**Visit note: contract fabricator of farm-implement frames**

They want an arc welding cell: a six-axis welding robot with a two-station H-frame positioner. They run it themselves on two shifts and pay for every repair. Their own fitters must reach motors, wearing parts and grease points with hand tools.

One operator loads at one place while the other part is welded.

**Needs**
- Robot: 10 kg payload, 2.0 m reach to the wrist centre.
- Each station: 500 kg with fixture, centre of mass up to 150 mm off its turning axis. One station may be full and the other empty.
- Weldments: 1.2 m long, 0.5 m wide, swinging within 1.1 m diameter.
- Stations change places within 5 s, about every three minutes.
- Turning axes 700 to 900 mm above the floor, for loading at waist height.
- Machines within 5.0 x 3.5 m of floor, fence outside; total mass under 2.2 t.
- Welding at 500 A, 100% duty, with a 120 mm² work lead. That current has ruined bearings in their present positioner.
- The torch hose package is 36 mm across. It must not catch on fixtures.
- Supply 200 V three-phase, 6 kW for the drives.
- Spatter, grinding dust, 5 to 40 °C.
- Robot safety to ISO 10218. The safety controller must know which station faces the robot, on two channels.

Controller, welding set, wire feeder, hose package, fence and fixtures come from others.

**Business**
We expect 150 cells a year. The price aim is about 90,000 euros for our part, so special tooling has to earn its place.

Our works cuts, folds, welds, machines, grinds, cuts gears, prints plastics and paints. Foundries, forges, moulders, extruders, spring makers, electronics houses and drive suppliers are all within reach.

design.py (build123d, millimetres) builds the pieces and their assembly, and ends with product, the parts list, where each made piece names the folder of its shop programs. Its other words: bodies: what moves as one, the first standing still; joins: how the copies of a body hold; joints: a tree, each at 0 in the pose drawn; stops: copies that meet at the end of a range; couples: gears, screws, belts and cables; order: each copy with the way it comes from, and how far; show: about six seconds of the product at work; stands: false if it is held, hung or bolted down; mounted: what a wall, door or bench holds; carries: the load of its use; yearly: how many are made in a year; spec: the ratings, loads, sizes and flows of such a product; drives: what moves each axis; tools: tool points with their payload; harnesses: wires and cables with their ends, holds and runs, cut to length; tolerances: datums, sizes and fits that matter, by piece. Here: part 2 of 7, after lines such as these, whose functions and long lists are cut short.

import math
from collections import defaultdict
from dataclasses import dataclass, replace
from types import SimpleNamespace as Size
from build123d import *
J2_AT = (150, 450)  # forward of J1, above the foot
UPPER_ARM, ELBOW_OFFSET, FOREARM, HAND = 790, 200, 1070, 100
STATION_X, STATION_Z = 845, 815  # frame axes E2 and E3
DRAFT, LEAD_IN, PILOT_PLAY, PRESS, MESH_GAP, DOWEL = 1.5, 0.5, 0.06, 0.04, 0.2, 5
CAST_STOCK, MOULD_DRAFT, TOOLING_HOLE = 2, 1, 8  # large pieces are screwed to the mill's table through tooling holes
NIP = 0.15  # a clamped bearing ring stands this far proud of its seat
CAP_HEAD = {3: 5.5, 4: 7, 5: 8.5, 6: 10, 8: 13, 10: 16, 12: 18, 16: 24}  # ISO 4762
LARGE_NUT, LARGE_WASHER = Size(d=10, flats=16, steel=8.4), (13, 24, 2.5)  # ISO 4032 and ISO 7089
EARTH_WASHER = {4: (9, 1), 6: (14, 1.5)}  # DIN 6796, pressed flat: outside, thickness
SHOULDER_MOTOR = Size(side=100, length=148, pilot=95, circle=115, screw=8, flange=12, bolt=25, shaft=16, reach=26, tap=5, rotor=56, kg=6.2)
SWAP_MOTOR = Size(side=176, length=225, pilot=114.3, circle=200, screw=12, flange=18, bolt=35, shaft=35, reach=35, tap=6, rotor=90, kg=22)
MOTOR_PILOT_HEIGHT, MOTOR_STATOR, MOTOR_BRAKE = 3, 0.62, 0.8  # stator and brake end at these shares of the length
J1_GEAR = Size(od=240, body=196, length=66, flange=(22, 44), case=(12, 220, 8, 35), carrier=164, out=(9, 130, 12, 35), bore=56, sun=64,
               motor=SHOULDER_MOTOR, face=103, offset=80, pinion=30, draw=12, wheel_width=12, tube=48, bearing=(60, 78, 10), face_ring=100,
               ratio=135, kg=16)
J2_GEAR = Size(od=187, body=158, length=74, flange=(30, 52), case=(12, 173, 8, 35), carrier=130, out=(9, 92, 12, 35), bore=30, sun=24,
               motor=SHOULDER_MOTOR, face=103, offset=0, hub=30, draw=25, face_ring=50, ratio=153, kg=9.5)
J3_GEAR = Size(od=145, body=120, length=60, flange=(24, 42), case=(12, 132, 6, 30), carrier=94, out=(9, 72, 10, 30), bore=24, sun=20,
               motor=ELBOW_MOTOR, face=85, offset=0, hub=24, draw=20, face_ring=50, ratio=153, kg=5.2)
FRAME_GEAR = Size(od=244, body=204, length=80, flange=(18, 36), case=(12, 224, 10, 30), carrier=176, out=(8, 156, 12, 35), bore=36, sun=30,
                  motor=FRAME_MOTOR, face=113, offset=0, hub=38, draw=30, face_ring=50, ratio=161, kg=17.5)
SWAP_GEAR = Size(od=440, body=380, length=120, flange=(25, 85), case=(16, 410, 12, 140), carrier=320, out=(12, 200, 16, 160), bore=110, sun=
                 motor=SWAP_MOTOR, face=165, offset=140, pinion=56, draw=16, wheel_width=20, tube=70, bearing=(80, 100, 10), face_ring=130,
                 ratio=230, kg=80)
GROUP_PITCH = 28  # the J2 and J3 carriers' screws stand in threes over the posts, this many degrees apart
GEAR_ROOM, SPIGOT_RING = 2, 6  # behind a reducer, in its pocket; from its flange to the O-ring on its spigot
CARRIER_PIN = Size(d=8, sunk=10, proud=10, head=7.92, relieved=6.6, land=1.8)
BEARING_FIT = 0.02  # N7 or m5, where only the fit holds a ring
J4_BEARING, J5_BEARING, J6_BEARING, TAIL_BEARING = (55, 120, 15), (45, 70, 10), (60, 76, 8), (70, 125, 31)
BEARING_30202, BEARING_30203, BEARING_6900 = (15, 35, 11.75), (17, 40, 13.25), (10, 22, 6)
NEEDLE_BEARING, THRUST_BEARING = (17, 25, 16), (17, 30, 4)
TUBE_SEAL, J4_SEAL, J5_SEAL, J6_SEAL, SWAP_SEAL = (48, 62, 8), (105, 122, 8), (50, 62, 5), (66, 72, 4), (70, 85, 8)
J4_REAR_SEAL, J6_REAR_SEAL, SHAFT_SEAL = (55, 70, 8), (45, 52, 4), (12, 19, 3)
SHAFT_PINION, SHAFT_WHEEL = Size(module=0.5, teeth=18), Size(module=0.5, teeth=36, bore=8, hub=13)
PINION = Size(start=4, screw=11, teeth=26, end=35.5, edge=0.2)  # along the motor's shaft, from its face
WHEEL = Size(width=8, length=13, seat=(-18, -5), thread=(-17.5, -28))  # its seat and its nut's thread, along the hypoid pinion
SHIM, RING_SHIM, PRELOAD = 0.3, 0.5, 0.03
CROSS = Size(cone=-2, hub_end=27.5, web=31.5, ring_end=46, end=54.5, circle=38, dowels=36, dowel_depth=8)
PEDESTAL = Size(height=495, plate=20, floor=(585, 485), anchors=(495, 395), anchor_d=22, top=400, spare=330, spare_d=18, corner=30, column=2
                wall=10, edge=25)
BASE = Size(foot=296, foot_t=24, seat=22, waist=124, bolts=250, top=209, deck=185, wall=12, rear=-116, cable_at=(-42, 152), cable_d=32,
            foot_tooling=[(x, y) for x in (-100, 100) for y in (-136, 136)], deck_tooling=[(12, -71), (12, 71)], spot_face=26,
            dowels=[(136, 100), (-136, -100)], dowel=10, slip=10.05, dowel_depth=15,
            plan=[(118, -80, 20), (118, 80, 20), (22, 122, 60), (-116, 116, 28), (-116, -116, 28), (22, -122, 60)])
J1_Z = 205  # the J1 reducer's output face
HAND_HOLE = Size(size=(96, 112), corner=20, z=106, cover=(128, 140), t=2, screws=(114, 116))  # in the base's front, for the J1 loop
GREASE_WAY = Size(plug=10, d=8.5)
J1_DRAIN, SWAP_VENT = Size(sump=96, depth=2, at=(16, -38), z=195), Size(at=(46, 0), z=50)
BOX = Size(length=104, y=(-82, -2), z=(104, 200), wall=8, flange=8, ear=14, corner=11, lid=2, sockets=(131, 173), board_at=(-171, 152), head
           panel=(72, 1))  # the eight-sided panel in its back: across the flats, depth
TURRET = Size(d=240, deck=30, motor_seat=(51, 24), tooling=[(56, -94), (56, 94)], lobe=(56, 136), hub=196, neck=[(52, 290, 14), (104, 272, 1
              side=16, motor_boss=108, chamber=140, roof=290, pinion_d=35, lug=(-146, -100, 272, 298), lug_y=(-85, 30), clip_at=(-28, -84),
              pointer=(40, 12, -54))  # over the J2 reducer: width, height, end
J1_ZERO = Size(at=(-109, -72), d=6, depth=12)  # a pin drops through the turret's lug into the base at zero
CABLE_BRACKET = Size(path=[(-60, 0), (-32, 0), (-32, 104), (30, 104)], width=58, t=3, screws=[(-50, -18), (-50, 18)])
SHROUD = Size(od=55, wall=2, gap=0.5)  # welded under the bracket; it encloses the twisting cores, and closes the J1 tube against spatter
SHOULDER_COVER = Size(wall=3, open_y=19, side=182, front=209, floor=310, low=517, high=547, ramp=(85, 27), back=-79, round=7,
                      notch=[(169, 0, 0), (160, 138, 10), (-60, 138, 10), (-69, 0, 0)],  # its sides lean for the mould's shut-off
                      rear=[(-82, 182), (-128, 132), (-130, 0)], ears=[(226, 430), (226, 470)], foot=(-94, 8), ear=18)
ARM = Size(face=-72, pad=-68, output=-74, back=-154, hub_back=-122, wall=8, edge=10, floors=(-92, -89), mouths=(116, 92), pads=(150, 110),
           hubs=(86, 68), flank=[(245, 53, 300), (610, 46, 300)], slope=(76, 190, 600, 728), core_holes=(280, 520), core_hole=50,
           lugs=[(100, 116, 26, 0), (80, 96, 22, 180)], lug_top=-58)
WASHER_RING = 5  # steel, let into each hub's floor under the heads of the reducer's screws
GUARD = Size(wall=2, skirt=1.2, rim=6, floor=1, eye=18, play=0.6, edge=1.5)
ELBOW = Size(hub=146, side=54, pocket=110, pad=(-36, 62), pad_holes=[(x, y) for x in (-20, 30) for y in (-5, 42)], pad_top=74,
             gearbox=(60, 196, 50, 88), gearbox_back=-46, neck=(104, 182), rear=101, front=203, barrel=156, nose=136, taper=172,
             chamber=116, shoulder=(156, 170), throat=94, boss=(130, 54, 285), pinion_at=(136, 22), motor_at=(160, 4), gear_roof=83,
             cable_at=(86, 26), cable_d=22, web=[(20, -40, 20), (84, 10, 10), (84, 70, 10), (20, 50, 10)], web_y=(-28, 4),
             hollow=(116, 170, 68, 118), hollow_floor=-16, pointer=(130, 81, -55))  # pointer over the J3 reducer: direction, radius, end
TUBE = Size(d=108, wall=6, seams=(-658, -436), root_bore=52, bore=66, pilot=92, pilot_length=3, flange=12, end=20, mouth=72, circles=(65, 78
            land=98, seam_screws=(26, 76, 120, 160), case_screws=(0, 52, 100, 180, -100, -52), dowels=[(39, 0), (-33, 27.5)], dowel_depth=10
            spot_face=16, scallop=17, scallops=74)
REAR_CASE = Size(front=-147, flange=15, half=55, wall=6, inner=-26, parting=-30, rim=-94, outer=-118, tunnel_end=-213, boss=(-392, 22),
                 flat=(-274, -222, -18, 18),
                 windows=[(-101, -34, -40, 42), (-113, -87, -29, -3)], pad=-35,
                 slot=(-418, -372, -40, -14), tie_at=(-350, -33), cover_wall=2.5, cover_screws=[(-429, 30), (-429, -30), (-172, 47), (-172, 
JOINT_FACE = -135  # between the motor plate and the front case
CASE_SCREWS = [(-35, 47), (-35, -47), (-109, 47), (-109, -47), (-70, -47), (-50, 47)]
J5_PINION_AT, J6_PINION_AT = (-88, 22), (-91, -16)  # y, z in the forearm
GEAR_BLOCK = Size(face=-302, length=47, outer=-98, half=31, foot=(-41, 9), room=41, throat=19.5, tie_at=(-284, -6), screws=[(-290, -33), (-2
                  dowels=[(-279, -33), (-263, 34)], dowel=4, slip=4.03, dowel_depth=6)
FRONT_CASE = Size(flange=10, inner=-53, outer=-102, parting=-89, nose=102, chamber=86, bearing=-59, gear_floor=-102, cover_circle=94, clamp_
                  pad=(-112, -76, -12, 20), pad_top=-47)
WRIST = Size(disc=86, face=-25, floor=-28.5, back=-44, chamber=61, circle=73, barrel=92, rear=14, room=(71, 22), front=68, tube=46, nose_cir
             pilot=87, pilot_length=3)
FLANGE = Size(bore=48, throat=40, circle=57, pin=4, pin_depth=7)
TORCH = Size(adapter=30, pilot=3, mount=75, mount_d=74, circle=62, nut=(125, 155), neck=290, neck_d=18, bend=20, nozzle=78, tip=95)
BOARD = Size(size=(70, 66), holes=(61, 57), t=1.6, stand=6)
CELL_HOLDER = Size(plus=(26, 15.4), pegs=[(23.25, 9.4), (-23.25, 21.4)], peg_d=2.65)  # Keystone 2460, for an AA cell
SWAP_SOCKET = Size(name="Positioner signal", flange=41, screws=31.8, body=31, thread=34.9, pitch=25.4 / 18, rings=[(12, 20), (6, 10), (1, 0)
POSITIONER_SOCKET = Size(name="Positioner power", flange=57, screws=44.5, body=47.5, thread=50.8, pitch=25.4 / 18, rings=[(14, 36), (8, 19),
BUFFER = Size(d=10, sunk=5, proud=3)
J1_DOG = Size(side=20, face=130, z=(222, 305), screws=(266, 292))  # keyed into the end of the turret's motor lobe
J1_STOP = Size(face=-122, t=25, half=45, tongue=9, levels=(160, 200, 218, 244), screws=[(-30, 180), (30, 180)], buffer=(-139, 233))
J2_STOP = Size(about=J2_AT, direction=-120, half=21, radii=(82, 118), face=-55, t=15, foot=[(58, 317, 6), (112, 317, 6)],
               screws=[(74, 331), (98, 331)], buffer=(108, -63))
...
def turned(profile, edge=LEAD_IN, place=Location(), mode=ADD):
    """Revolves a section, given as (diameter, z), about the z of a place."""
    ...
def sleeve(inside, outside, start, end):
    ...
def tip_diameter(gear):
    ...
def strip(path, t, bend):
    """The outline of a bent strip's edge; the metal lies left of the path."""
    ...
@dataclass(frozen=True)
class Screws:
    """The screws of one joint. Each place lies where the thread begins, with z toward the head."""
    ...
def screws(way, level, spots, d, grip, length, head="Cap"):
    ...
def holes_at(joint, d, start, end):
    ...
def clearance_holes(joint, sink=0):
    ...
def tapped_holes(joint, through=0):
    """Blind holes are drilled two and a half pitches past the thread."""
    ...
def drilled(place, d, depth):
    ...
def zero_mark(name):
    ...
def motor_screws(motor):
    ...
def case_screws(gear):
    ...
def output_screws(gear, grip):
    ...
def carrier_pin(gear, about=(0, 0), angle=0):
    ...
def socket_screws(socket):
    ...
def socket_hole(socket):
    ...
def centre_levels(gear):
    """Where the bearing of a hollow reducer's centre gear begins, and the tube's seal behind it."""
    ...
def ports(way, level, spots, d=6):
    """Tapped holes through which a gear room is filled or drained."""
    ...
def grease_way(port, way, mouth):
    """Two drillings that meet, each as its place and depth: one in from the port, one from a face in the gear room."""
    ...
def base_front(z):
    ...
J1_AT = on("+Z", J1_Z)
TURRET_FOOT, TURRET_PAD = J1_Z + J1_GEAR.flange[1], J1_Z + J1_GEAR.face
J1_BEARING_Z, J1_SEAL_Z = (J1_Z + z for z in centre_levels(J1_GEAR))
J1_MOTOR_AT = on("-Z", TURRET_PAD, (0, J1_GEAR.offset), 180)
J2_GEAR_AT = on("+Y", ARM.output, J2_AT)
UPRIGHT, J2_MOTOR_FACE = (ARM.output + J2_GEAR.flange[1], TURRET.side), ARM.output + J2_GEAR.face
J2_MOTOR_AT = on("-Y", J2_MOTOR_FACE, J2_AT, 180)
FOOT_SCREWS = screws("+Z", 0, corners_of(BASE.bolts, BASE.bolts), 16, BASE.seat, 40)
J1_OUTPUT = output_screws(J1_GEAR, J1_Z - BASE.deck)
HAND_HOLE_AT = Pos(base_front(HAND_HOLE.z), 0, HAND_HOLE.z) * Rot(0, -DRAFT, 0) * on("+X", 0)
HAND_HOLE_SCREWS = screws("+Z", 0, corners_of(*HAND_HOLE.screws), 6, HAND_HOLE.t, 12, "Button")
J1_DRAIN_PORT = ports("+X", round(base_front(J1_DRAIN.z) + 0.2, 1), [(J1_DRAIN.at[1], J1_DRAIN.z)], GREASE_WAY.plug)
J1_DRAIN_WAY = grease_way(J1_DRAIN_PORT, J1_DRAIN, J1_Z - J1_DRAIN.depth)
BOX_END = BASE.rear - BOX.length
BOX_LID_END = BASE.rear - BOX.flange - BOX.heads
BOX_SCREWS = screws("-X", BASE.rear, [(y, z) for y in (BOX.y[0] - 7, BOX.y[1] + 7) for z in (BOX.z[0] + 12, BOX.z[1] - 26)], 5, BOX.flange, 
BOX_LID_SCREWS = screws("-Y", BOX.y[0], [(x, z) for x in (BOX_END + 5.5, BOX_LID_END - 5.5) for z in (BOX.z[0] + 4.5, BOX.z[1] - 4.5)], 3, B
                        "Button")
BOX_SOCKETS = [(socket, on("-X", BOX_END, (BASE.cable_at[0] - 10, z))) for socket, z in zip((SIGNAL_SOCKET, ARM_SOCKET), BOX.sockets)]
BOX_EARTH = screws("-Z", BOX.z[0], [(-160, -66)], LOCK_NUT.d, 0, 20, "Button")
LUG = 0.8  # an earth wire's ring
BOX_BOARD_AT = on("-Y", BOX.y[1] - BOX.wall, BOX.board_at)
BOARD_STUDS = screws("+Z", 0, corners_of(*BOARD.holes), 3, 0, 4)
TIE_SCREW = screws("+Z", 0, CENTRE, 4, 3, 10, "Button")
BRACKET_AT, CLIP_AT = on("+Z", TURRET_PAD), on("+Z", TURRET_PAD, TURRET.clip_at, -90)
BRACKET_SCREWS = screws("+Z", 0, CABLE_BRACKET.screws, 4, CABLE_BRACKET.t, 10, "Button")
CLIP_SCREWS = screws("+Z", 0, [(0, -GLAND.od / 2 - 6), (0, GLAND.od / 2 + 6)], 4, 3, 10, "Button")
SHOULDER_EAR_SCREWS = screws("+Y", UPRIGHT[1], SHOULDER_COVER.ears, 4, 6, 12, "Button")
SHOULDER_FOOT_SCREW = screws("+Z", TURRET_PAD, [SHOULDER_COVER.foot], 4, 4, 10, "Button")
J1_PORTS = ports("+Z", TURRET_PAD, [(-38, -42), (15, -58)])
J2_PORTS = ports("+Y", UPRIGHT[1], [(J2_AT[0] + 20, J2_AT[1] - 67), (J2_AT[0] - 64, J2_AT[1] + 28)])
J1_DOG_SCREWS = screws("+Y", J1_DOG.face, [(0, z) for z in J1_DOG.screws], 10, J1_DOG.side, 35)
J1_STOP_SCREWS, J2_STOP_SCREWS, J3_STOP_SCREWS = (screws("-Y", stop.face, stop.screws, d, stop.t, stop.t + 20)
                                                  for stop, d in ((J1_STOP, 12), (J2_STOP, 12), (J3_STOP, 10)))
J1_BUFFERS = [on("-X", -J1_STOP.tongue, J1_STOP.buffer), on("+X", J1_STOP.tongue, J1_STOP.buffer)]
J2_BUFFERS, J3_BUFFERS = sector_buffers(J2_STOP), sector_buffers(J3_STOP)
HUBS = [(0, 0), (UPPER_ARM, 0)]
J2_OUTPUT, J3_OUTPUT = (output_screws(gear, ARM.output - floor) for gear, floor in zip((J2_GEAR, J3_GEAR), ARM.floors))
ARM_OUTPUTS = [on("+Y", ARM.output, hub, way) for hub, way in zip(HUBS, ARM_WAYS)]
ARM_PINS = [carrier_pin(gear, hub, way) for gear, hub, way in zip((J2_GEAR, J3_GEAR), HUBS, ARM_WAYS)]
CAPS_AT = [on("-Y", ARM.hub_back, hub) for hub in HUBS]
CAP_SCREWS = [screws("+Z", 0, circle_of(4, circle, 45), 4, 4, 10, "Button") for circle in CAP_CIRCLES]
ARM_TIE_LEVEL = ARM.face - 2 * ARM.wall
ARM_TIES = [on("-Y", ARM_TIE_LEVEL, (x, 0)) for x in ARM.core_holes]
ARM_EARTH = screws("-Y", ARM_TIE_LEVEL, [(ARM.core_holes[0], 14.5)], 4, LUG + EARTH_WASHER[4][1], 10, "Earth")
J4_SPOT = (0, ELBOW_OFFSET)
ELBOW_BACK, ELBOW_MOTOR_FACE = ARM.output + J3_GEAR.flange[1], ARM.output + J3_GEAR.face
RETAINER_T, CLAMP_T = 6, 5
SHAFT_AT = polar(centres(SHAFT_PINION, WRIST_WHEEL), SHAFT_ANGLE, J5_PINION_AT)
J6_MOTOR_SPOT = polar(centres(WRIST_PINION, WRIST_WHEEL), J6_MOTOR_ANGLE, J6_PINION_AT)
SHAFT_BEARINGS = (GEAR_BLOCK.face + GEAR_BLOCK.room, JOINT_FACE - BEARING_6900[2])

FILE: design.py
DRIVE_SHAFT = [(0, SHAFT_BEARINGS[0] - WHEEL.length), (8.02, SHAFT_BEARINGS[0] - WHEEL.length), (8.02, SHAFT_BEARINGS[0]), (10, SHAFT_BEARINGS[0]),
               (10, SHAFT_BEARINGS[0] + BEARING_6900[2]), (13, SHAFT_BEARINGS[0] + BEARING_6900[2]), (13, REAR_CASE.front - 2),
               (SHAFT_SEAL[0], REAR_CASE.front - 2), (SHAFT_SEAL[0], SHAFT_BEARINGS[1] - 1), (11.4, SHAFT_BEARINGS[1]), (10, SHAFT_BEARINGS[1]),
               (10, JOINT_FACE), (7.6, JOINT_FACE), (7.6, REAR_CASE.front + PINION.teeth), (tip_diameter(SHAFT_PINION), REAR_CASE.front + PINION.teeth),
               (tip_diameter(SHAFT_PINION), REAR_CASE.front + PINION.end), (0, REAR_CASE.front + PINION.end)]
BLOCK_SCREWS = screws("-Y", REAR_CASE.pad, GEAR_BLOCK.screws, 5, GEAR_BLOCK.foot[1], 16)
FOREARM_TIE = on("-Y", REAR_CASE.pad, REAR_CASE.tie_at)
BLOCK_TIE = on("-Y", GEAR_BLOCK.outer, GEAR_BLOCK.tie_at, 90)
FOREARM_COVER_SCREWS = screws("-Y", REAR_CASE.rim, REAR_CASE.cover_screws, 4, 4, 10)
FRONT_CASE_SCREWS = screws("+X", REAR_CASE.front, CASE_SCREWS, 5, JOINT_FACE + FRONT_CASE.flange - REAR_CASE.front, 35)
FRONT_CASE_THREADS = replace(FRONT_CASE_SCREWS, length=FRONT_CASE_SCREWS.length + 2)  # tapped through the flange
# Each wrist pinion's thrust is held between the two screws in the retainer's waist and the one in its ear.
RETAINER_EARS = [(FRONT_CASE.parting, J6_PINION_AT[1] - 21), (FRONT_CASE.parting, J5_PINION_AT[1] + 21)]
WRIST_GEAR_ROOM = [(*J6_PINION_AT, 20), (*RETAINER_EARS[0], 5.5), (*J6_MOTOR_SPOT, 9), (*SHAFT_AT, 7), (*RETAINER_EARS[1], 5.5), (*J5_PINION_AT, 20)]
WRIST_RETAINER_SCREWS = screws("-X", FRONT_CASE.gear_floor, [(-103, 4), (-76, 2), *RETAINER_EARS], 4, RETAINER_T, 16, "Button")
J5_CLAMP_LEVEL = FRONT_CASE.bearing - J5_BEARING[2] + NIP
J5_CLAMP_SCREWS = screws("-Y", J5_CLAMP_LEVEL, circle_of(12, FRONT_CASE.clamp_circle), 3, CLAMP_T + NIP, 12, "Button")
GEAR_COVER_SCREWS = screws("-Y", FRONT_CASE.outer, circle_of(6, FRONT_CASE.cover_circle), 3, 3, 8, "Button")
WRIST_PORTS = [ports(way, side * (FRONT_CASE.nose + 1) / 2, [(0, FRONT_CASE.parting)]) for way, side in (("+Z", 1), ("-Z", -1))]

# wrist and tool
HUB_AT = on("-Y", WRIST.back)
# Two dowels in each joint, from ring gear to hub and from hub to housing, bear J5's peak and its brake's torque without the screws' friction.
HUB_SCREWS = screws("+Z", 0, [spot for k, spot in enumerate(circle_of(16, WRIST.circle)) if k not in (15, 0, 1, 4, 12)], 4, 4, 14)
J5_RING_SCREWS = screws("+Z", CROSS.hub_end, [spot for k, spot in enumerate(circle_of(12, CROSS.circle)) if k % 6], 4, CROSS.web - CROSS.hub_end, 10)
HUB_DOWELS, J5_RING_DOWELS = circle_of(2, WRIST.circle, 90), circle_of(2, CROSS.dowels)
RING_SLOT = 6  # the hub centres the ring gear, so its dowels stand in radial slots of this length
J5_BEARING_END, J6_RING_BACK = WRIST.back - FRONT_CASE.bearing + J5_BEARING[2], CROSS.web + THRUST_BEARING[2] + SHIM
NOSE_AT = on("+X", WRIST.front)
NOSE_SCREWS = screws("+Z", 0, circle_of(8, WRIST.nose_circle, 22.5), 3, 24, 30)
ADAPTER_SCREWS = screws("+Z", 0, circle_of(8, FLANGE.circle, 22.5), 4, 8, 16)
MOUNT_SCREWS = screws("+Z", TORCH.adapter, circle_of(4, TORCH.circle), 5, 12, 25)
FLANGE_PIN, MOUNT_PIN = polar(FLANGE.circle / 2, 45), polar(TORCH.circle / 2, 225)

# positioner base
SWAP_AT = on("-Z", SWAP_Z)
SWAP_BEARING_Z, SWAP_SEAL_Z = centre_levels(SWAP_GEAR)
SWAP_MOTOR_AT = on("-Z", SWAP_GEAR.face, (SWAP_GEAR.offset, 0), -90)
SWAP_MOTOR_THREADS = replace(motor_screws(SWAP_MOTOR), length=SWAP_MOTOR.bolt + 4).moved(SWAP_MOTOR_AT)  # two go through
SWAP_CASE_SCREWS = screws("+Z", SWAP_GEAR.flange[0], circle_of(*SWAP_GEAR.case[:2], 180 / SWAP_GEAR.case[0]), SWAP_GEAR.case[2],
                          SWAP_GEAR.face - MOTOR_FLANGE.sink - SWAP_GEAR.flange[0], SWAP_GEAR.case[3])
RING_TOP = DRUM.top + TOP_RING.t
PLATE_SCREWS = screws("+Z", 0, circle_of(12, REDUCER_PLATE.circle, 9), 16, REDUCER_PLATE.t, 50)
SWAP_OUTPUT = output_screws(SWAP_GEAR, SADDLE.z + SADDLE.t - SWAP_Z)
HOLDER_SCREWS = screws("+Z", 0, HOLDER.screws, 6, HOLDER.height, 60)
PADDED_HOLDER_SCREWS = replace(HOLDER_SCREWS, length=65)
HOLDER_PAD_SCREWS = screws("+Z", 0, HOLDER_PAD.screws, 6, HOLDER_PAD.t - HOLDER_PAD.sink, 25)
TERMINAL_SCREW = screws("+Z", HOLDER.height, [(HOLDER.terminal, 0)], 8, RETURN_LINK.t, 16)
BRAID_SCREWS = [screws(way, level, [spot], 6, BRAID.t, 12, "Button")
                for way, level, spot in (("+Z", HOLDER.height, (BRAID.screw, 0)), ("+X", HOLDER.r[1] + BRUSH.wear, (0, BRUSH.height)))]
SWAP_PORTS = ports("+Z", SWAP_GEAR.face, [polar(105, angle) for angle in (-65, 65)])
HATCH_SCREWS = Screws([facing("Z", z, polar(DRUM.d / 2, angle), angle) for angle in (-HATCH.screws, HATCH.screws)
                       for z in (HATCH.z[0] + 30, HATCH.z[1] - 15)], 6, HATCH.t, 12, "Button")
DRUM_EARTH = screws("+Z", FLOOR_PLATE.t, [(-200, 70)], 6, LUG + EARTH_WASHER[6][1], 12, "Earth")
SWITCH_SCREWS = screws("+Z", 0, SWITCH.screws, 4, SWITCH.height, 16)
SWAP_PADS = [on("+Z", SWAP_GEAR.face, turn=turn) for turn in HOLDER.swap_angles]
SWAP_HOLDERS = [pad * Pos(0, 0, HOLDER_PAD.t) for pad in SWAP_PADS]
LINK_AT = on("+Z", SWAP_GEAR.face + HOLDER_PAD.t + HOLDER.height)
PLATE_AT = on("+Z", RING_TOP)
SWAP_SWITCHES = [on("+Z", REDUCER_PLATE.t, turn=turn) for turn in SWITCH.angles]
SWITCH_LEADS = [tuple((place * Pos(*SWITCH.lead_at)).position)[:2] for place in SWAP_SWITCHES]
TURNTABLE_RADIUS = TURNTABLE[2][0] / 2
SWAP_VENT_PORT = ports("+X", TURNTABLE_RADIUS, [(SWAP_VENT.at[1], SWAP_VENT.z)], GREASE_WAY.plug)
SWAP_VENT_WAY = grease_way(SWAP_VENT_PORT, SWAP_VENT, TURNTABLE[0][1])
FLAG_AT = facing("Z", FLAG.level, polar(TURNTABLE_RADIUS, SWITCH.angles[0]), SWITCH.angles[0])
FLAG_SUNK = TURNTABLE_RADIUS + FLAG.length + FLAG.gap - SWITCH.r[0]
DOG_SPOT = polar(SWAP_DOG.radius, SWAP_DOG.direction)
DOG_AT = on("+Z", 0, DOG_SPOT, SWAP_DOG.direction)
DOG_BOTTOM = -SWAP_DOG.t - SWAP_DOG.play
DOG_SCREW = screws("-Z", SWAP_DOG.spigot, CENTRE, 16, SWAP_DOG.spigot - DOG_BOTTOM + SWAP_DOG.collar[1], 60)
POST_AT = on("+Z", REDUCER_PLATE.t, polar(-SWAP_POST.radius, SWAP_DOG.direction), SWAP_DOG.direction)
POST_SCREWS = screws("+Z", 0, circle_of(4, SWAP_POST.circle, 45), 12, SWAP_POST.flange[1], 35)
PANEL_SOCKETS = [(socket, on("-X", PANEL.x[0], spot)) for socket, spot in zip((SWAP_SOCKET, POSITIONER_SOCKET), PANEL.sockets)]
PANEL_LID_SCREWS = screws("-X", PANEL.x[0], [(y, z) for y in (PANEL.window[0] - 9, PANEL.window[1] + 9) for z in PANEL.window[2:]], 6, ACCESS.t, 12,
                          "Button")
WORK_LEAD_SCREW = screws("+Z", 0, [(RETURN_LINK.end, 0)], LARGE_NUT.d, RETURN_LINK.t, 30)
DRUM_BOARD_AT = on("+Z", FLOOR_PLATE.t, PANEL.board_at)
DRUM_TIE = on("+Z", FLOOR_PLATE.t, (-70, 0))

# the H: the beam's origin is its middle; a station's lies on its frame axis
BEAM_END = BEAM.length / 2 + BEAM.end
ARM_Y, ARM_OUTER = SIDE_ARM.inner + SIDE_ARM.width / 2, SIDE_ARM.inner + SIDE_ARM.width
ARM_SPAN = (BEAM.side / 2 + 2 * ARM_FLANGE.t - STATION_X, SIDE_ARM.tip - SIDE_ARM.cap - STATION_X)
SADDLE_SCREWS = screws("-Z", SADDLE.t, SADDLE.screws, 12, SADDLE.t - 4, 40)
ARM_SCREWS = screws("+Z", 0, ARM_FLANGE.screws, 12, ARM_FLANGE.t, 35)
ROUND_COVER_SCREWS = screws("+Z", 0, circle_of(4, ROUND_COVER.circle), 6, ROUND_COVER.t, 12, "Button")
DUCT_SPOTS = [(side * (DUCT.width / 2 + DUCT.lip - 9), DUCT.pitch * (k - (DUCT.screws - 1) / 2)) for side in (1, -1) for k in range(DUCT.screws)]
DUCT_SCREWS = screws("+Z", 0, DUCT_SPOTS, 6, DUCT.t, 12, "Button")
SCREEN_SCREWS = screws("+Z", 0, SCREEN.screws, 8, SCREEN.post[1], 25)
BRIDGE_SCREWS = screws("+Z", 0, [(0, -BEAM.hatch / 2 - 15), (0, BEAM.hatch / 2 + 15)], 6, ACCESS.t, 12, "Button")
BEAM_TOP = on("+Z", BEAM.side / 2)
BEAM_TIES = [on("+Z", BEAM.side / 2, (0, y), 90) for y in (-300, -660, 300, 660)]
FACEPLATE_BACK = FACEPLATE.y + FACEPLATE.t
HEAD_AT = on("-Y", -FACEPLATE_BACK)
FRAME_MOTOR_AT = on("-Z", FRAME_GEAR.face, turn=180)
SEAT_AT = Pos(0, 0, FRAME_GEAR.flange[1])
SEAT_TIE = SEAT_AT * on("+Z", SEAT.back, (-80, -78))
SEAT_PORTS = ports("+Z", SEAT.back, [(0, -96), (0, 96)]).moved(SEAT_AT)
HEAD_OUTPUT = output_screws(FRAME_GEAR, INSULATING_BUSH.seat + INSULATING_BUSH.t + LARGE_WASHER[2])
TAIL_AT = on("+Y", FACEPLATE_BACK, turn=180)
TAIL_OUTPUT = screws("-Z", 0, circle_of(10, FACEPLATE.tail_circle, 18), 12, 8, 25)
TAIL_HOUSING_AT = on("+Y", SIDE_ARM.inner)
TAIL_SCREWS = screws("-Z", 0, circle_of(6, TAIL.circle), 10, 20, 30)
TAIL_END = max(z for _, z in TAIL_HOUSING)
TAIL_HOLDERS = [on("+Z", TAIL_END, turn=turn) for turn in (45, 225)]
FRAME_BOTTOM = FRAME.top - FRAME.tube
END_RUNG = (FRAME.length - FRAME.tube) / 2
SHELF_SCREWS = screws("-Z", 0, [(x, 0) for x in SHELF.screws], 10, SHELF.t, 30)
FIXTURE_THREADS = screws("+Z", FRAME.tube / 2, [(x, 0) for x in FIXTURE.screws], 12, 0, FRAME.end_wall)
COVER_SCREWS = screws("+Z", 0, [(x, side * (DRIVE_COVER.half + 9)) for x in (DRIVE_COVER.x[0] + 20, DRIVE_COVER.x[1] - 20) for side in (1, -1)],
                      6, DRIVE_COVER.rim_t, 12, "Button")
DRIVE_COVER_AT = on("-Y", -ARM_OUTER)
ACCESS_AT = [on("+Y", ARM_OUTER), on("+Y", ARM_OUTER, (ACCESS.small_x, 0))]
ACCESS_SCREWS = [screws("+Z", 0, [(side * (w / 2 - ACCESS.margin), (h - 2 * ACCESS.margin) * (k / (rows - 1) - 0.5)) for side in (1, -1)
                                  for k in range(rows)], 6, ACCESS.t, 12, "Button") for (w, h), rows in zip((ACCESS.large, ACCESS.small), ACCESS.rows)]

# zero marks, each in its piece's frame
ZERO_MARKS = {
    "Turret": [on("+Z", J2_AT[1] + TURRET.hub / 2 + TURRET.pointer[1] - 1, (J2_AT[0], TURRET.pointer[2] + 6))],
    "Upper arm": [on("+X", ARM.lugs[0][1] + 1, (ARM.lug_top - 6, 0)),
                  facing("Y", ARM.face - 13, polar(ARM.hubs[1], ELBOW.pointer[0] - 90, HUBS[1]), ELBOW.pointer[0] - 90)],
    "Elbow housing": [facing("Y", ELBOW.pointer[2] + 6, polar(ELBOW.pointer[1] + 5, ELBOW.pointer[0]), ELBOW.pointer[0]),
                      on("+X", ELBOW.front, (0, ELBOW_OFFSET + (ELBOW.nose + J4_SEAL[1]) / 4))],
    "Forearm tube": [on("+Y", TUBE.d / 2, (0, ELBOW.front + 6 - FOREARM))],
    "Front case": [on("+X", FRONT_CASE.nose / 2, (FRONT_CASE.inner - 4, 0))],
    "Wrist hub": [on("+X", WRIST.disc / 2, (0, 4))],
    "Wrist nose": [on("+X", WRIST.barrel / 2, (0, 24))],
    "Torch adapter": [on("+X", TORCH_ADAPTER[0][0] / 2, (0, 2))],
    "Reducer plate": [on("+Z", REDUCER_PLATE.t, (-SWAP_GEAR.body / 2 - 5, 0))],
    "Turntable flange": [on("-X", -TURNTABLE_RADIUS, (0, FLAG.level))],
    "Tail housing": [on("-Y", -TAIL_HOUSING[0][0] / 2, (0, -15))],
    "Tail faceplate": [on("+Y", FACEPLATE.tail[1], (0, -5))],
}


# ================================================================ pedestal
PEDESTAL_FLOOR_OUTLINE, PEDESTAL_TOP_OUTLINE = centred(*PEDESTAL.floor, PEDESTAL.corner), centred(PEDESTAL.top, PEDESTAL.top, PEDESTAL.corner)


def make_pedestal_floor_plate():
    with BuildPart() as plate:
        dressed_plate(PEDESTAL_FLOOR_OUTLINE, 0, PEDESTAL.plate)
        bore("Z", PEDESTAL.anchor_d, 0, PEDESTAL.plate, corners_of(*PEDESTAL.anchors) + CENTRE)  # the middle hole vents the column
    return plate.part


def box_tube(axis, width, height, wall, corner, start, end, about=(0, 0)):
    prism(axis, centred(width, height, corner, about), start, end)
    prism(axis, centred(width - 2 * wall, height - 2 * wall, corner - wall, about), start, end, CUT)


def make_pedestal_column():
    with BuildPart() as column:
        box_tube("Z", PEDESTAL.column, PEDESTAL.column, PEDESTAL.wall, PEDESTAL.edge, 0, PEDESTAL.height - 2 * PEDESTAL.plate)
    return column.part


def make_pedestal_top_plate():
    with BuildPart() as plate:
        dressed_plate(PEDESTAL_TOP_OUTLINE, -PEDESTAL.plate, 0)
        for spot in corners_of(PEDESTAL.spare, PEDESTAL.spare):
            seat("Z", PEDESTAL.spare_d, 0, -PEDESTAL.plate, spot)
        bore("Z", BASE.dowel, -BASE.dowel_depth, 0, BASE.dowels)
        tapped_holes(FOOT_SCREWS, through=PEDESTAL.plate)
    return plate.part


# ================================================================ base and turret
# A casting's body takes "stock": how far its machined faces stand out as cast.
def base_body(stock=0):
    half, toe = BASE.foot / 2, BASE.foot / 2 - 58
    side = [(half, -half, 18), (half, -toe, 20), (BASE.waist + 4, -toe + 45, 40), (BASE.waist + 4, toe - 45, 40), (half, toe, 20)]
    foot = [(*polar(math.hypot(u, v), math.degrees(math.atan2(v, u)) + turn), r) for turn in (0, 90, 180, 270) for u, v, r in side]
    with BuildPart() as body:
        drafted("Z", rounded(foot), -stock, BASE.foot_t, edge=4)
        drafted("Z", rounded(BASE.plan), 0, BASE.top - 3, edge=8)
        drafted("Z", [(0, 0, J1_GEAR.body / 2 - 2)], BASE.deck, BASE.top + stock)
        # pad for the connector box
        drafted("Z", oblong(BASE.rear - 9, -80, BOX.y[0] - BOX.ear - 8, BOX.y[1] + BOX.ear + 8, 9), 0, BASE.top - 5)
        drafted("Z", oblong(-J1_STOP.half - 8, J1_STOP.half + 8, J1_STOP.face - 10, -80, 9), -stock, BASE.top - 5)  # pad for the J1 stop
        blend(body, 5, lambda middle: middle.Z < BASE.top - 4)
        blend(body, 2, lambda middle: middle.Z > BASE.top - 4)
    return body.part


BASE_INSIDE = [(u, v, r - BASE.wall) for u, v, r in rounded(BASE.plan)]
BASE_WINDOW = centred(*HAND_HOLE.size, HAND_HOLE.corner, (0, HAND_HOLE.z))


def base_room():
    with BuildPart() as room:
        drafted("Z", BASE_INSIDE, 0, BASE.deck, edge=3)
    return room.part

def make_base():
    body, room = base_body(), base_room()
    with BuildPart() as base:
        add(body)
        add(room, mode=CUT)
        prism("X", oblong(-BASE.waist, BASE.waist, BOX.z[0] - 4, BASE.top, 0), BASE.rear - 20, BASE.rear, CUT)
        prism("Y", oblong(-BASE.waist, BASE.waist, J1_STOP.levels[0], BASE.top, 0), J1_STOP.face - 20, J1_STOP.face, CUT)
        seat("Z", J1_GEAR.carrier, BASE.top, J1_Z)
        bore("Z", CARRIER_PIN.d, J1_Z - CARRIER_PIN.sunk, J1_Z, [carrier_pin(J1_GEAR)])
        bore("Z", J1_ZERO.d, J1_Z - J1_ZERO.depth, BASE.top, [J1_ZERO.at])
        bore("Z", BASE.slip, 0, BASE.dowel_depth + 1, BASE.dowels)
        bore("Z", J1_DRAIN.sump, J1_Z - J1_DRAIN.depth, J1_Z)
        seat("Z", J1_TUBE.od, J1_Z - J1_DRAIN.depth, BASE.deck)
        for place, depth in J1_DRAIN_WAY:
            drilled(place, GREASE_WAY.d, depth)
        holes_at(J1_DRAIN_PORT, GREASE_WAY.plug, -J1_DRAIN_PORT.depth, 0)
        prism("X", BASE_WINDOW, base_front(BASE.deck) - BASE.wall, base_front(0), CUT)
        tapped_holes(HAND_HOLE_SCREWS.moved(HAND_HOLE_AT), through=BASE.wall + 1)
        bore("X", BASE.cable_d, BASE.rear, BASE.rear + 22, [BASE.cable_at])
        bore("Z", TOOLING_HOLE, 0, BASE.top, BASE.foot_tooling + BASE.deck_tooling)
        clearance_holes(J1_OUTPUT.moved(J1_AT))
        holes_at(J1_OUTPUT.moved(J1_AT), BASE.spot_face, J1_OUTPUT.grip - LARGE_WASHER[2], J1_OUTPUT.grip)  # spot faces for the washers
        clearance_holes(FOOT_SCREWS, sink=4)
        tapped_holes(BOX_SCREWS)
        tapped_holes(J1_STOP_SCREWS, through=25)
    return base.part


def make_hand_hole_cover():
    with BuildPart() as cover:
        prism("Z", centred(*HAND_HOLE.cover, 8), 0, HAND_HOLE.t)
        clearance_holes(HAND_HOLE_SCREWS)
    return cover.part


BOX_ROOM = oblong(BOX_END + BOX.wall, BOX_LID_END - 3, BOX.z[0] + BOX.wall, BOX.z[1] - BOX.wall, BOX.corner)
BOX_PANEL = rounded([(*spot, 9) for spot in circle_of(8, BOX.panel[0] / math.cos(math.pi / 8), 22.5, BOX.board_at)])


def make_connector_box():
    with BuildPart() as box:
        prism("X", oblong(*BOX.y, *BOX.z, 0), BOX_END, BASE.rear)
        prism("X", oblong(BOX.y[0] - BOX.ear, BOX.y[1] + BOX.ear, *BOX.z, 0), BASE.rear - BOX.flange, BASE.rear)
        prism("Y", BOX_ROOM, BOX.y[0], BOX.y[1] - BOX.wall, CUT)
        bore("X", BASE.cable_d, BOX_LID_END - 4, BASE.rear, [BASE.cable_at])
        prism("Y", BOX_PANEL, BOX.y[1] - BOX.panel[1], BOX.y[1], CUT)
        for socket, place in BOX_SOCKETS:
            turned(sleeve(0, socket_hole(socket), -BOX.wall - 4, 0), 0, place, CUT)
            tapped_holes(socket_screws(socket).moved(place))
        clearance_holes(BOX_SCREWS)
        tapped_holes(BOX_LID_SCREWS)
        tapped_holes(BOX_EARTH, through=BOX.wall)
        tapped_holes(BOARD_STUDS.moved(BOX_BOARD_AT))
    return box.part


def make_connector_box_lid():
    with BuildPart() as lid:
        prism("Y", oblong(BOX_END, BOX_LID_END, *BOX.z, 2), BOX.y[0] - BOX.lid, BOX.y[0])
        clearance_holes(BOX_LID_SCREWS)
    return lid.part


def make_encoder_board():
    with BuildPart() as board:
        prism("Z", centred(*BOARD.size, 4), 0, BOARD.t)
        bore("Z", 3.2, 0, BOARD.t, corners_of(*BOARD.holes))
        bore("Z", CELL_HOLDER.peg_d, 0, BOARD.t, CELL_HOLDER.pegs)
    return board.part


def cable_tube_profile(tube):
    """Pressed in over its seat; a lip seal runs on the rest."""
    return [(tube.od + PRESS, 0), (tube.od + PRESS, tube.seat), (tube.od, tube.seat + 1), (tube.od, tube.length), (tube.bore, tube.length),
            (tube.bore, 0)]


def make_j1_cable_tube():
    with BuildPart() as tube:
        turned(cable_tube_profile(J1_TUBE))
    return tube.part


def turret_body(stock=0):
    half, reach = TURRET.lobe
    lean = CAST_STOCK + round(reach * math.tan(math.radians(DRAFT)), 1)
    with BuildPart() as body:
        # disc and motor lobe; top and underside lean away from the parting
        rod("Z", TURRET.d, TURRET_FOOT - 10, TURRET_PAD + 10)
        prism("Z", rounded([(half + 4, 0, 0), (half, reach, 14), (-half, reach, 14), (-half - 4, 0, 0)]), TURRET_FOOT - 10, TURRET_PAD + 10)
        drafted("Y", oblong(-TURRET.d, TURRET.d, TURRET_FOOT - lean, TURRET_PAD + lean, 10), 0, -reach, reach + 1, mode=KEEP)
        upright = [*TURRET.neck, (*J2_AT, TURRET.hub / 2)]
        drafted("Y", upright, 0, UPRIGHT[0] + 2, UPRIGHT[1] - 2)
        drafted("Y", [(*J2_AT, TURRET.hub / 2 - 1.5)], 0, UPRIGHT[0] - stock, UPRIGHT[1])
        drafted("Y", centred(TURRET.motor_boss, TURRET.motor_boss, 14, J2_AT), UPRIGHT[1], J2_MOTOR_FACE + stock)  # boss for the J2 motor
        blend(body, 2, lambda middle: abs(middle.Y - UPRIGHT[1]) < 0.1 and middle.Z > J2_AT[1] - TURRET.motor_boss)
        # buttress under the J2 hub
        drafted("Y", rounded([(62, 280, 6), (98, 280, 6), (118, 348, 8), (62, 348, 8)]), 0, -58, 62, edge=4)
        drafted("Y", oblong(*TURRET.lug, 8), 0, *TURRET.lug_y, edge=4)
        blend(body, 5, lambda middle: middle.X < 0 or middle.Y > J1_GEAR.offset)
        # pointer for the J2 zero mark
        (width, height, end), crown = TURRET.pointer, J2_AT[1] + TURRET.hub / 2
        for root, ends in ((-8, (UPRIGHT[0] + 4, 6)), (0.5, (end,))):
            drafted("Y", oblong(J2_AT[0] - width / 2, J2_AT[0] + width / 2, crown + root, crown + height, 4), 0, *ends)
    return body.part


J2_STOP_FACE, J3_STOP_FACE = (50, 130, 315, 350), (58, 112, 34, 100)


def make_turret():
    body = turret_body()
    pocket = J1_Z + J1_GEAR.length + GEAR_ROOM
    with BuildPart() as turret:
        add(body)
        split(bisect_by=Plane(on("+Z", TURRET_FOOT)))
        prism("Z", oblong(-TURRET.d, TURRET.deck, -TURRET.d, TURRET.d, 0), TURRET_PAD, TURRET_PAD + 10, CUT)
        prism("Y", [(x, TURRET_PAD + 10, 10) for x in (0, TURRET.motor_seat[0])], TURRET.motor_seat[1], TURRET.d, CUT)
        bore("Z", TOOLING_HOLE, TURRET_FOOT, TURRET_PAD + 10, TURRET.tooling)
        bore("Z", J1_ZERO.d, TURRET_FOOT, TURRET_PAD, [J1_ZERO.at])
        # slot for the J1 dog and face for the J2 stop
        prism("Y", oblong(-J1_DOG.side / 2, J1_DOG.side / 2, TURRET_FOOT, TURRET_PAD, 0), J1_DOG.face, TURRET.d, CUT)
        prism("Y", oblong(*J2_STOP_FACE, 0), J2_STOP.face - 5, J2_STOP.face, CUT)
        seat("Z", J1_GEAR.body, TURRET_FOOT, pocket)
        bore("Z", TURRET.chamber, pocket, TURRET.roof)
        seat("Z", J1_GEAR.bearing[1] - BEARING_FIT, TURRET.roof, J1_SEAL_Z)
        seat("Z", TUBE_SEAL[1], J1_SEAL_Z, J1_SEAL_Z + TUBE_SEAL[2])
        seat("Z", J1_TUBE.od + 2, TURRET_PAD, TURRET.roof)
        seat("Z", SHOULDER_MOTOR.pilot, TURRET_PAD, TURRET_PAD - MOTOR_PILOT_HEIGHT - 1, (0, J1_GEAR.offset))
        bore("Z", TURRET.pinion_d, pocket, TURRET_PAD, [(0, J1_GEAR.offset)])
        seat("Y", J2_GEAR.body, UPRIGHT[0], ARM.output + J2_GEAR.length + GEAR_ROOM, J2_AT)
        seat("Y", SHOULDER_MOTOR.pilot, J2_MOTOR_FACE, UPRIGHT[0], J2_AT)
        tapped_holes(case_screws(J1_GEAR).moved(J1_AT))
        tapped_holes(case_screws(J2_GEAR).moved(J2_GEAR_AT))
        tapped_holes(motor_screws(SHOULDER_MOTOR).moved(J1_MOTOR_AT))
        tapped_holes(motor_screws(SHOULDER_MOTOR).moved(J2_MOTOR_AT))
        tapped_holes(J1_PORTS, through=TURRET_PAD - TURRET.roof)
        tapped_holes(J2_PORTS, through=15)
        for joint in (SHOULDER_EAR_SCREWS, SHOULDER_FOOT_SCREW, BRACKET_SCREWS.moved(BRACKET_AT), CLIP_SCREWS.moved(CLIP_AT), J1_DOG_SCREWS,
                      J2_STOP_SCREWS):
            tapped_holes(joint)
        zero_mark("Turret")
    return turret.part


def make_j1_dog():
    d = J1_DOG
    with BuildPart() as dog:
        prism("Z", oblong(-d.side / 2, d.side / 2, d.face, d.face + d.side, 0), *d.z)
        clearance_holes(J1_DOG_SCREWS)
    return dog.part


def stop_blank(stop):
    if stop is J1_STOP:
        side = list(zip((stop.half, stop.half, stop.tongue, stop.tongue), stop.levels, (4, 8, 5, 3)))
        corners = side + [(-x, z, r) for x, z, r in reversed(side)]
    else:
        inner, outer = stop.radii
        corner = lambda radius, side, r=2: (*polar(radius, stop.direction + side * stop.half, stop.about), r)
        corners = [corner(inner, -1), corner(outer, -1), *stop.foot, corner(outer, 1), corner(inner, 1),
                   corner(inner / math.cos(math.radians(stop.half)), 0, inner - 10)]
    with BuildPart() as blank:
        prism("Y", rounded(corners), stop.face - stop.t, stop.face)
    return blank.part


def stop_block(stop, joint, buffers):
    blank = stop_blank(stop)
    with BuildPart() as block:
        add(blank)
        clearance_holes(joint)
        for place in buffers:
            drilled(place, BUFFER.d, BUFFER.sunk)
    return block.part


def make_j1_stop():
    return stop_block(J1_STOP, J1_STOP_SCREWS, J1_BUFFERS)


def make_j2_stop():
    return stop_block(J2_STOP, J2_STOP_SCREWS, J2_BUFFERS)


def make_j3_stop():
    return stop_block(J3_STOP, J3_STOP_SCREWS, J3_BUFFERS)


def make_cable_bracket():
    """Holds the harness on the J1 axis, so that it only twists."""
    b = CABLE_BRACKET
    with BuildPart() as bracket:
        prism("Y", strip(b.path, b.t, b.t), -b.width / 2, b.width / 2)
        bore("Z", BASE.cable_d, b.path[-1][1], b.path[-1][1] + b.t)
        clearance_holes(BRACKET_SCREWS)
    return bracket.part


def make_cable_shroud():
    with BuildPart() as tube:
        turned(sleeve(SHROUD.od - 2 * SHROUD.wall, SHROUD.od, SHROUD.gap, CABLE_BRACKET.path[-1][1]), 0)
    return tube.part


TURRET_NOTCH = rounded(SHOULDER_COVER.notch)


def shrunk(axis, level, corners, by):
    """A polygon with its sides moved inward."""
    return sketch(axis, level, rounded([(*p, 10) for p in corners]), 10).outer_wire().offset_2d(10 - by, Kind.INTERSECTION)


def shoulder_cover_body(inset=0):
    """A faceted hood: low over the J2 motor, higher over the upright J1 motor."""
    c, lean = SHOULDER_COVER, math.tan(math.radians(MOULD_DRAFT))
    plan = [(c.front, 0), (c.front - lean * c.side, c.side), *c.rear[:2], (c.rear[2][0], 0)]
    side = [(c.front + 9, c.floor), (c.front + 9, c.low - 24), (c.front - 12, c.low), (c.ramp[0], c.low), (c.ramp[1], c.high), (c.back, c.high),
            (-150, c.high - 58), (-150, c.floor + 80), (-108, c.floor)]
    with BuildPart() as hood:
        extrude(Face(shrunk("Z", 0, plan, inset)), amount=600, dir=(0, 0, 1))
        loft([Face(shrunk("Y", y, side, inset + lean * y)) for y in (0, 200)], ruled=True, mode=KEEP)
        split(bisect_by=Plane((0, c.side, c.low - 22), z_dir=(0, 4, 3)).offset(-inset), keep=Keep.BOTTOM)
        fillet(hood.edges().filter_by(lambda e: e.center().Y > 1), c.round - inset)
        split(bisect_by=Plane(on("+Y", c.open_y)))
    return hood.part


def shoulder_cover_shell():
    c = SHOULDER_COVER
    outside, inside = shoulder_cover_body(), shoulder_cover_body(c.wall)
    with BuildPart() as cover:
        add(outside)
        for x, z in c.ears:
            prism("Y", oblong(c.front - 2, x + c.ear / 2, z - c.ear / 2, z + c.ear / 2, 2), UPRIGHT[1], UPRIGHT[1] + SHOULDER_EAR_SCREWS.grip)
        foot = centred(c.ear, SHOULDER_FOOT_SCREW.grip, 1, (c.foot[0], TURRET_PAD + SHOULDER_FOOT_SCREW.grip / 2))
        drafted("Y", foot, c.open_y, c.foot[1] - 7, c.open_y + 14, draft=0.6 * MOULD_DRAFT)
        add(inside, mode=CUT)
        prism("Z", TURRET_NOTCH, c.floor - 1, c.floor + 3 * c.wall, CUT)
        clearance_holes(SHOULDER_EAR_SCREWS)
    return cover.part


def make_shoulder_cover():
    shell = shoulder_cover_shell()
    with BuildPart() as cover:
        add(shell)
        clearance_holes(SHOULDER_FOOT_SCREW)
    return cover.part


# ================================================================ upper arm
ARM_PARTING = ARM.face - 2 * ARM.edge


def upper_arm_shape(inset=0):
    """A waisted box girder between two round hubs; its back slopes down to both."""
    flank = [(x, half + r, -r) for x, half, r in ARM.flank]
    plan = [(0, 0, ARM.hubs[0]), *[(x, -z, r) for x, z, r in flank], (UPPER_ARM, 0, ARM.hubs[1]), *flank[::-1]]
    low = ARM.hub_back + 2
    back = [(-200, low, 20), (ARM.slope[0] + 10, low, 60), (ARM.slope[1], ARM.back, 200), (ARM.slope[2], ARM.back, 200), (ARM.slope[3] - 10, low, 60),
            (1000, low, 20), (1000, 0, 20), (-200, 0, 20)]
    with BuildPart() as shape:
        drafted("Y", [(x, z, r - inset) for x, z, r in plan], ARM_PARTING, ARM.face - inset, ARM.back - 5)
        extrude(sketch("Z", -150, rounded(back), inset), amount=300, dir=(0, 0, 1), mode=KEEP)
        flat = lambda face: abs(face.normal_at().Y) > 0.5
        flanks = [e for f in shape.faces() if not flat(f) for e in f.edges()]
        fillet([e for f in shape.faces() if flat(f) for e in f.edges() if e in flanks], ARM.edge - inset / 2)
    return shape.part


def upper_arm_body(stock=0):
    shape = upper_arm_shape()
    with BuildPart() as body:
        add(shape)
        for hub, pad, cap in zip(HUBS, ARM.pads, (SHOULDER_CAP, ELBOW_CAP)):
            drafted("Y", [(*hub, pad / 2)], ARM_PARTING, ARM.pad + stock)
            drafted("Y", [(*hub, cap[0][0] / 2 + 1)], ARM_PARTING, ARM.hub_back - stock)
        for hub, (inner, outer, angle, way) in zip(HUBS, ARM.lugs):  # these meet the J2 and the J3 stop
            secant = 1 / math.cos(math.radians(angle - 4))
            corners = [(outer, -angle, 5), (outer * secant, 0, inner), (outer, angle, 5), (inner, angle, 5), (inner * secant, 0, 0.85 * inner),
                       (inner, -angle, 5)]
            drafted("Y", rounded([(*polar(radius, way + turn, hub), r) for radius, turn, r in corners]), ARM.face - 4, ARM.lug_top, edge=3)
        blend(body, 3, lambda middle: middle.Y > ARM_PARTING)
    return body.part


def upper_arm_room(stock=0):
    shape, height = upper_arm_shape(ARM.wall), ARM.face - ARM_TIE_LEVEL + stock
    with BuildPart() as room:
        add(shape)
        for hub, floor, radius in zip(HUBS, ARM.floors, ARM.hubs):
            turned([(0, 0), (2 * radius + 40, 0), (2 * radius, ARM.face - floor), (0, ARM.face - floor)], 0, on("-Y", ARM.face, hub, 90), CUT)
        for x in ARM.core_holes:  # bosses for the cable clamps and the earth screw
            turned([(0, 0), (62, 0), (40 - 1.4 * stock, height), (0, height)], 0, on("-Y", ARM.face, (x, 0)), CUT)
    return room.part


def hub_rims(level):
    """The outlines of both hubs' milled faces, toward the reducers or toward the caps."""
    sizes = ARM.pads if level == ARM.pad else [cap[0][0] + 2 for cap in (SHOULDER_CAP, ELBOW_CAP)]
    return [drafted_rim(d, level - ARM_PARTING, hub) for hub, d in zip(HUBS, sizes)]


def make_upper_arm():
    body, room = upper_arm_body(), upper_arm_room()
    with BuildPart() as arm:
        add(body)
        for way, level in (("+Y", ARM.pad), ("-Y", ARM.hub_back)):
            for rim in hub_rims(level):
                break_rim(way, level, rim)
        add(room, mode=CUT)
        for k, (gear, joint) in enumerate(((J2_GEAR, J2_OUTPUT), (J3_GEAR, J3_OUTPUT))):
            seat("Y", gear.carrier, ARM.pad, ARM.output, HUBS[k])
            seat("Y", ARM.mouths[k], ARM.hub_back, ARM.hub_back + 14, HUBS[k])
            bore("Y", ARM.mouths[k], ARM.floors[k], ARM.floors[k] + WASHER_RING, [HUBS[k]])
            bore("Y", CARRIER_PIN.d, ARM.floors[k], ARM.output, [ARM_PINS[k]])
            clearance_holes(joint.moved(ARM_OUTPUTS[k]))
            tapped_holes(CAP_SCREWS[k].moved(CAPS_AT[k]), through=11)
        for x, place in zip(ARM.core_holes, ARM_TIES):  # core holes
            seat("Y", ARM.core_hole, ARM.back, ARM.back + ARM.wall + 1, (x, 0))
            tapped_holes(TIE_SCREW.moved(place))
        tapped_holes(ARM_EARTH)
        zero_mark("Upper arm")
    return arm.part


def washer_ring(gear, joint, mouth):
    with BuildPart() as ring:
        turned(sleeve(2 * gear.out[1] - mouth - 2, mouth - 1, -joint.grip, WASHER_RING - joint.grip), 0)
        clearance_holes(joint)
    return ring.part


def make_j2_washer_ring():
    return washer_ring(J2_GEAR, J2_OUTPUT, ARM.mouths[0])


def make_j3_washer_ring():
    return washer_ring(J3_GEAR, J3_OUTPUT, ARM.mouths[1])


def hub_guard(gear, mouth, floor):
    """Stands on the washer ring, under the cap's spigot; the two screws beside its eye clock it."""
    g, (_, circle, d, _) = GUARD, gear.out
    outer, inner, deck, top = mouth - g.play, circle - CAP_HEAD[d] - 2, d + 1 + g.wall, floor - ARM.hub_back + min(z for _, z in SHOULDER_CAP)
    half = circle / 2 * math.sin(math.radians(60 - GROUP_PITCH)) - CAP_HEAD[d] / 2 - g.play
    with BuildPart() as heads:
        turned(sleeve(inner, outer - 2 * g.skirt, 0, deck - g.wall), 0, Rot(0, 0, 90))
        prism("Z", oblong(0, outer, -half, half, 0), 0, deck, CUT)
    with BuildPart() as guard:
        turned([(0, 0), (outer, 0), (outer, deck), (inner - 2 * g.wall, deck), (inner - 6 * g.wall, g.floor), (0, g.floor)], 0, Rot(0, 0, 90))
        prism("Z", oblong(0, outer, -g.eye / 2, g.eye / 2, 0), g.floor, deck, CUT)
        fillet(guard.edges().filter_by(lambda e: (e @ 0.5).Z > g.floor + 1 and math.hypot((e @ 0.5).X, (e @ 0.5).Y) < outer / 2 - 1), g.edge)
        with BuildPart():
            turned(sleeve(outer - 2 * g.rim, outer, -g.rim, top), 0, Rot(0, 0, 90))
            bore("X", g.eye - 0.2, 0, outer, [(0, g.floor + g.eye / 2)])
            fillet(edges().filter_by(GeomType.BSPLINE), g.edge)
            split(bisect_by=Plane.XY)
        add(heads.part, mode=CUT)
    return guard.part


def make_j2_hub_guard():
    return hub_guard(J2_GEAR, ARM.mouths[0], ARM.floors[0])


def make_j3_hub_guard():
    return hub_guard(J3_GEAR, ARM.mouths[1], ARM.floors[1])


def hub_cap(profile, joint):
    with BuildPart() as cap:
        turned(profile)
        clearance_holes(joint)
    return cap.part


def make_shoulder_cap():
    return hub_cap(SHOULDER_CAP, CAP_SCREWS[0])


def make_elbow_cap():
    return hub_cap(ELBOW_CAP, CAP_SCREWS[1])


# ================================================================ elbow
def elbow_body(stock=0):
    e = ELBOW
    x0, x1, z0, z1 = e.gearbox
    with BuildPart() as body:
        # the J4 barrel, with its boss on top
        barrel = [(0, e.rear - 9), (e.barrel, e.rear - 9), (e.barrel, e.taper), (e.nose, e.front), (e.nose, e.front + 9), (0, e.front + 9)]
        turned(barrel, 0, on("+X", 0, J4_SPOT, -90))
        rod("Z", e.boss[1], ELBOW_OFFSET, e.boss[2] + 9, [(e.boss[0], 0)])
        ends = oblong(e.rear - 2 * stock, e.front + 2 * stock, 0, e.boss[2] + stock, 1.25 * stock)
        if stock:
            drafted("Y", ends, 0, -e.barrel / 2 - 1, e.barrel / 2 + 1, mode=KEEP)
        else:
            prism("Y", ends, -e.barrel, e.barrel, KEEP)
        drafted("Y", [(0, 0, e.hub / 2 + 1)], 0, ELBOW_BACK - stock, e.side + stock)
        drafted("Y", oblong(e.pad[0], e.pad[1] + 20, 20, e.pad_top + 3, 6), 0, ELBOW_BACK + 2, e.side - 2, edge=3)  # pad for a wire feeder
        drafted("Y", e.web, 0, *e.web_y, edge=3)
        drafted("Y", oblong(x0, x1, z0 - 4, z1, 7), 0, e.gearbox_back, e.side - 0.5, edge=3)
        drafted("Y", oblong(*e.neck, z0 + 10, ELBOW_OFFSET - 20, 14), 0, e.gearbox_back + 6, e.side - 6, edge=10)
        drafted("Y", oblong(e.rear + 22, e.taper - 8, ELBOW_OFFSET - 68, ELBOW_OFFSET - 22, 10), 0, e.barrel / 2 - 4, edge=4)  # grease boss
        drafted("Y", oblong(*e.hollow, 10), e.gearbox_back - 1, e.hollow_floor, edge=4, mode=CUT)  # lightens the neck
        blend(body, 1.8, lambda middle: middle.X < e.rear - 2 and middle.Z < z1)
        blend(body, 2, lambda middle: abs(middle.Z - z1) < 2)
        blend(body, 2, lambda middle: middle.Z > ELBOW_OFFSET)
        # pointer for the J3 zero mark
        way, radius, end = e.pointer
        drafted("Y", [(*polar(e.hub / 2 - 6, way), 12), (*polar(radius, way), 7)], 0, ELBOW_BACK + 4, 6)
        drafted("Y", [(*polar(radius, way), 6.5)], 0, end)
    return body.part


FEEDER_PAD = [(x, ELBOW.pad_top + 10, 10) for x in (ELBOW.pad[0] - 14, ELBOW.gearbox[0] - 12)]
ELBOW_RIMS = {"-X": ([(*J4_SPOT, ELBOW.barrel / 2)], ELBOW.rear), "+X": ([(*J4_SPOT, ELBOW.nose / 2)], ELBOW.front),
              "+Y": (drafted_rim(ELBOW.hub + 2, ELBOW.side), ELBOW.side)}
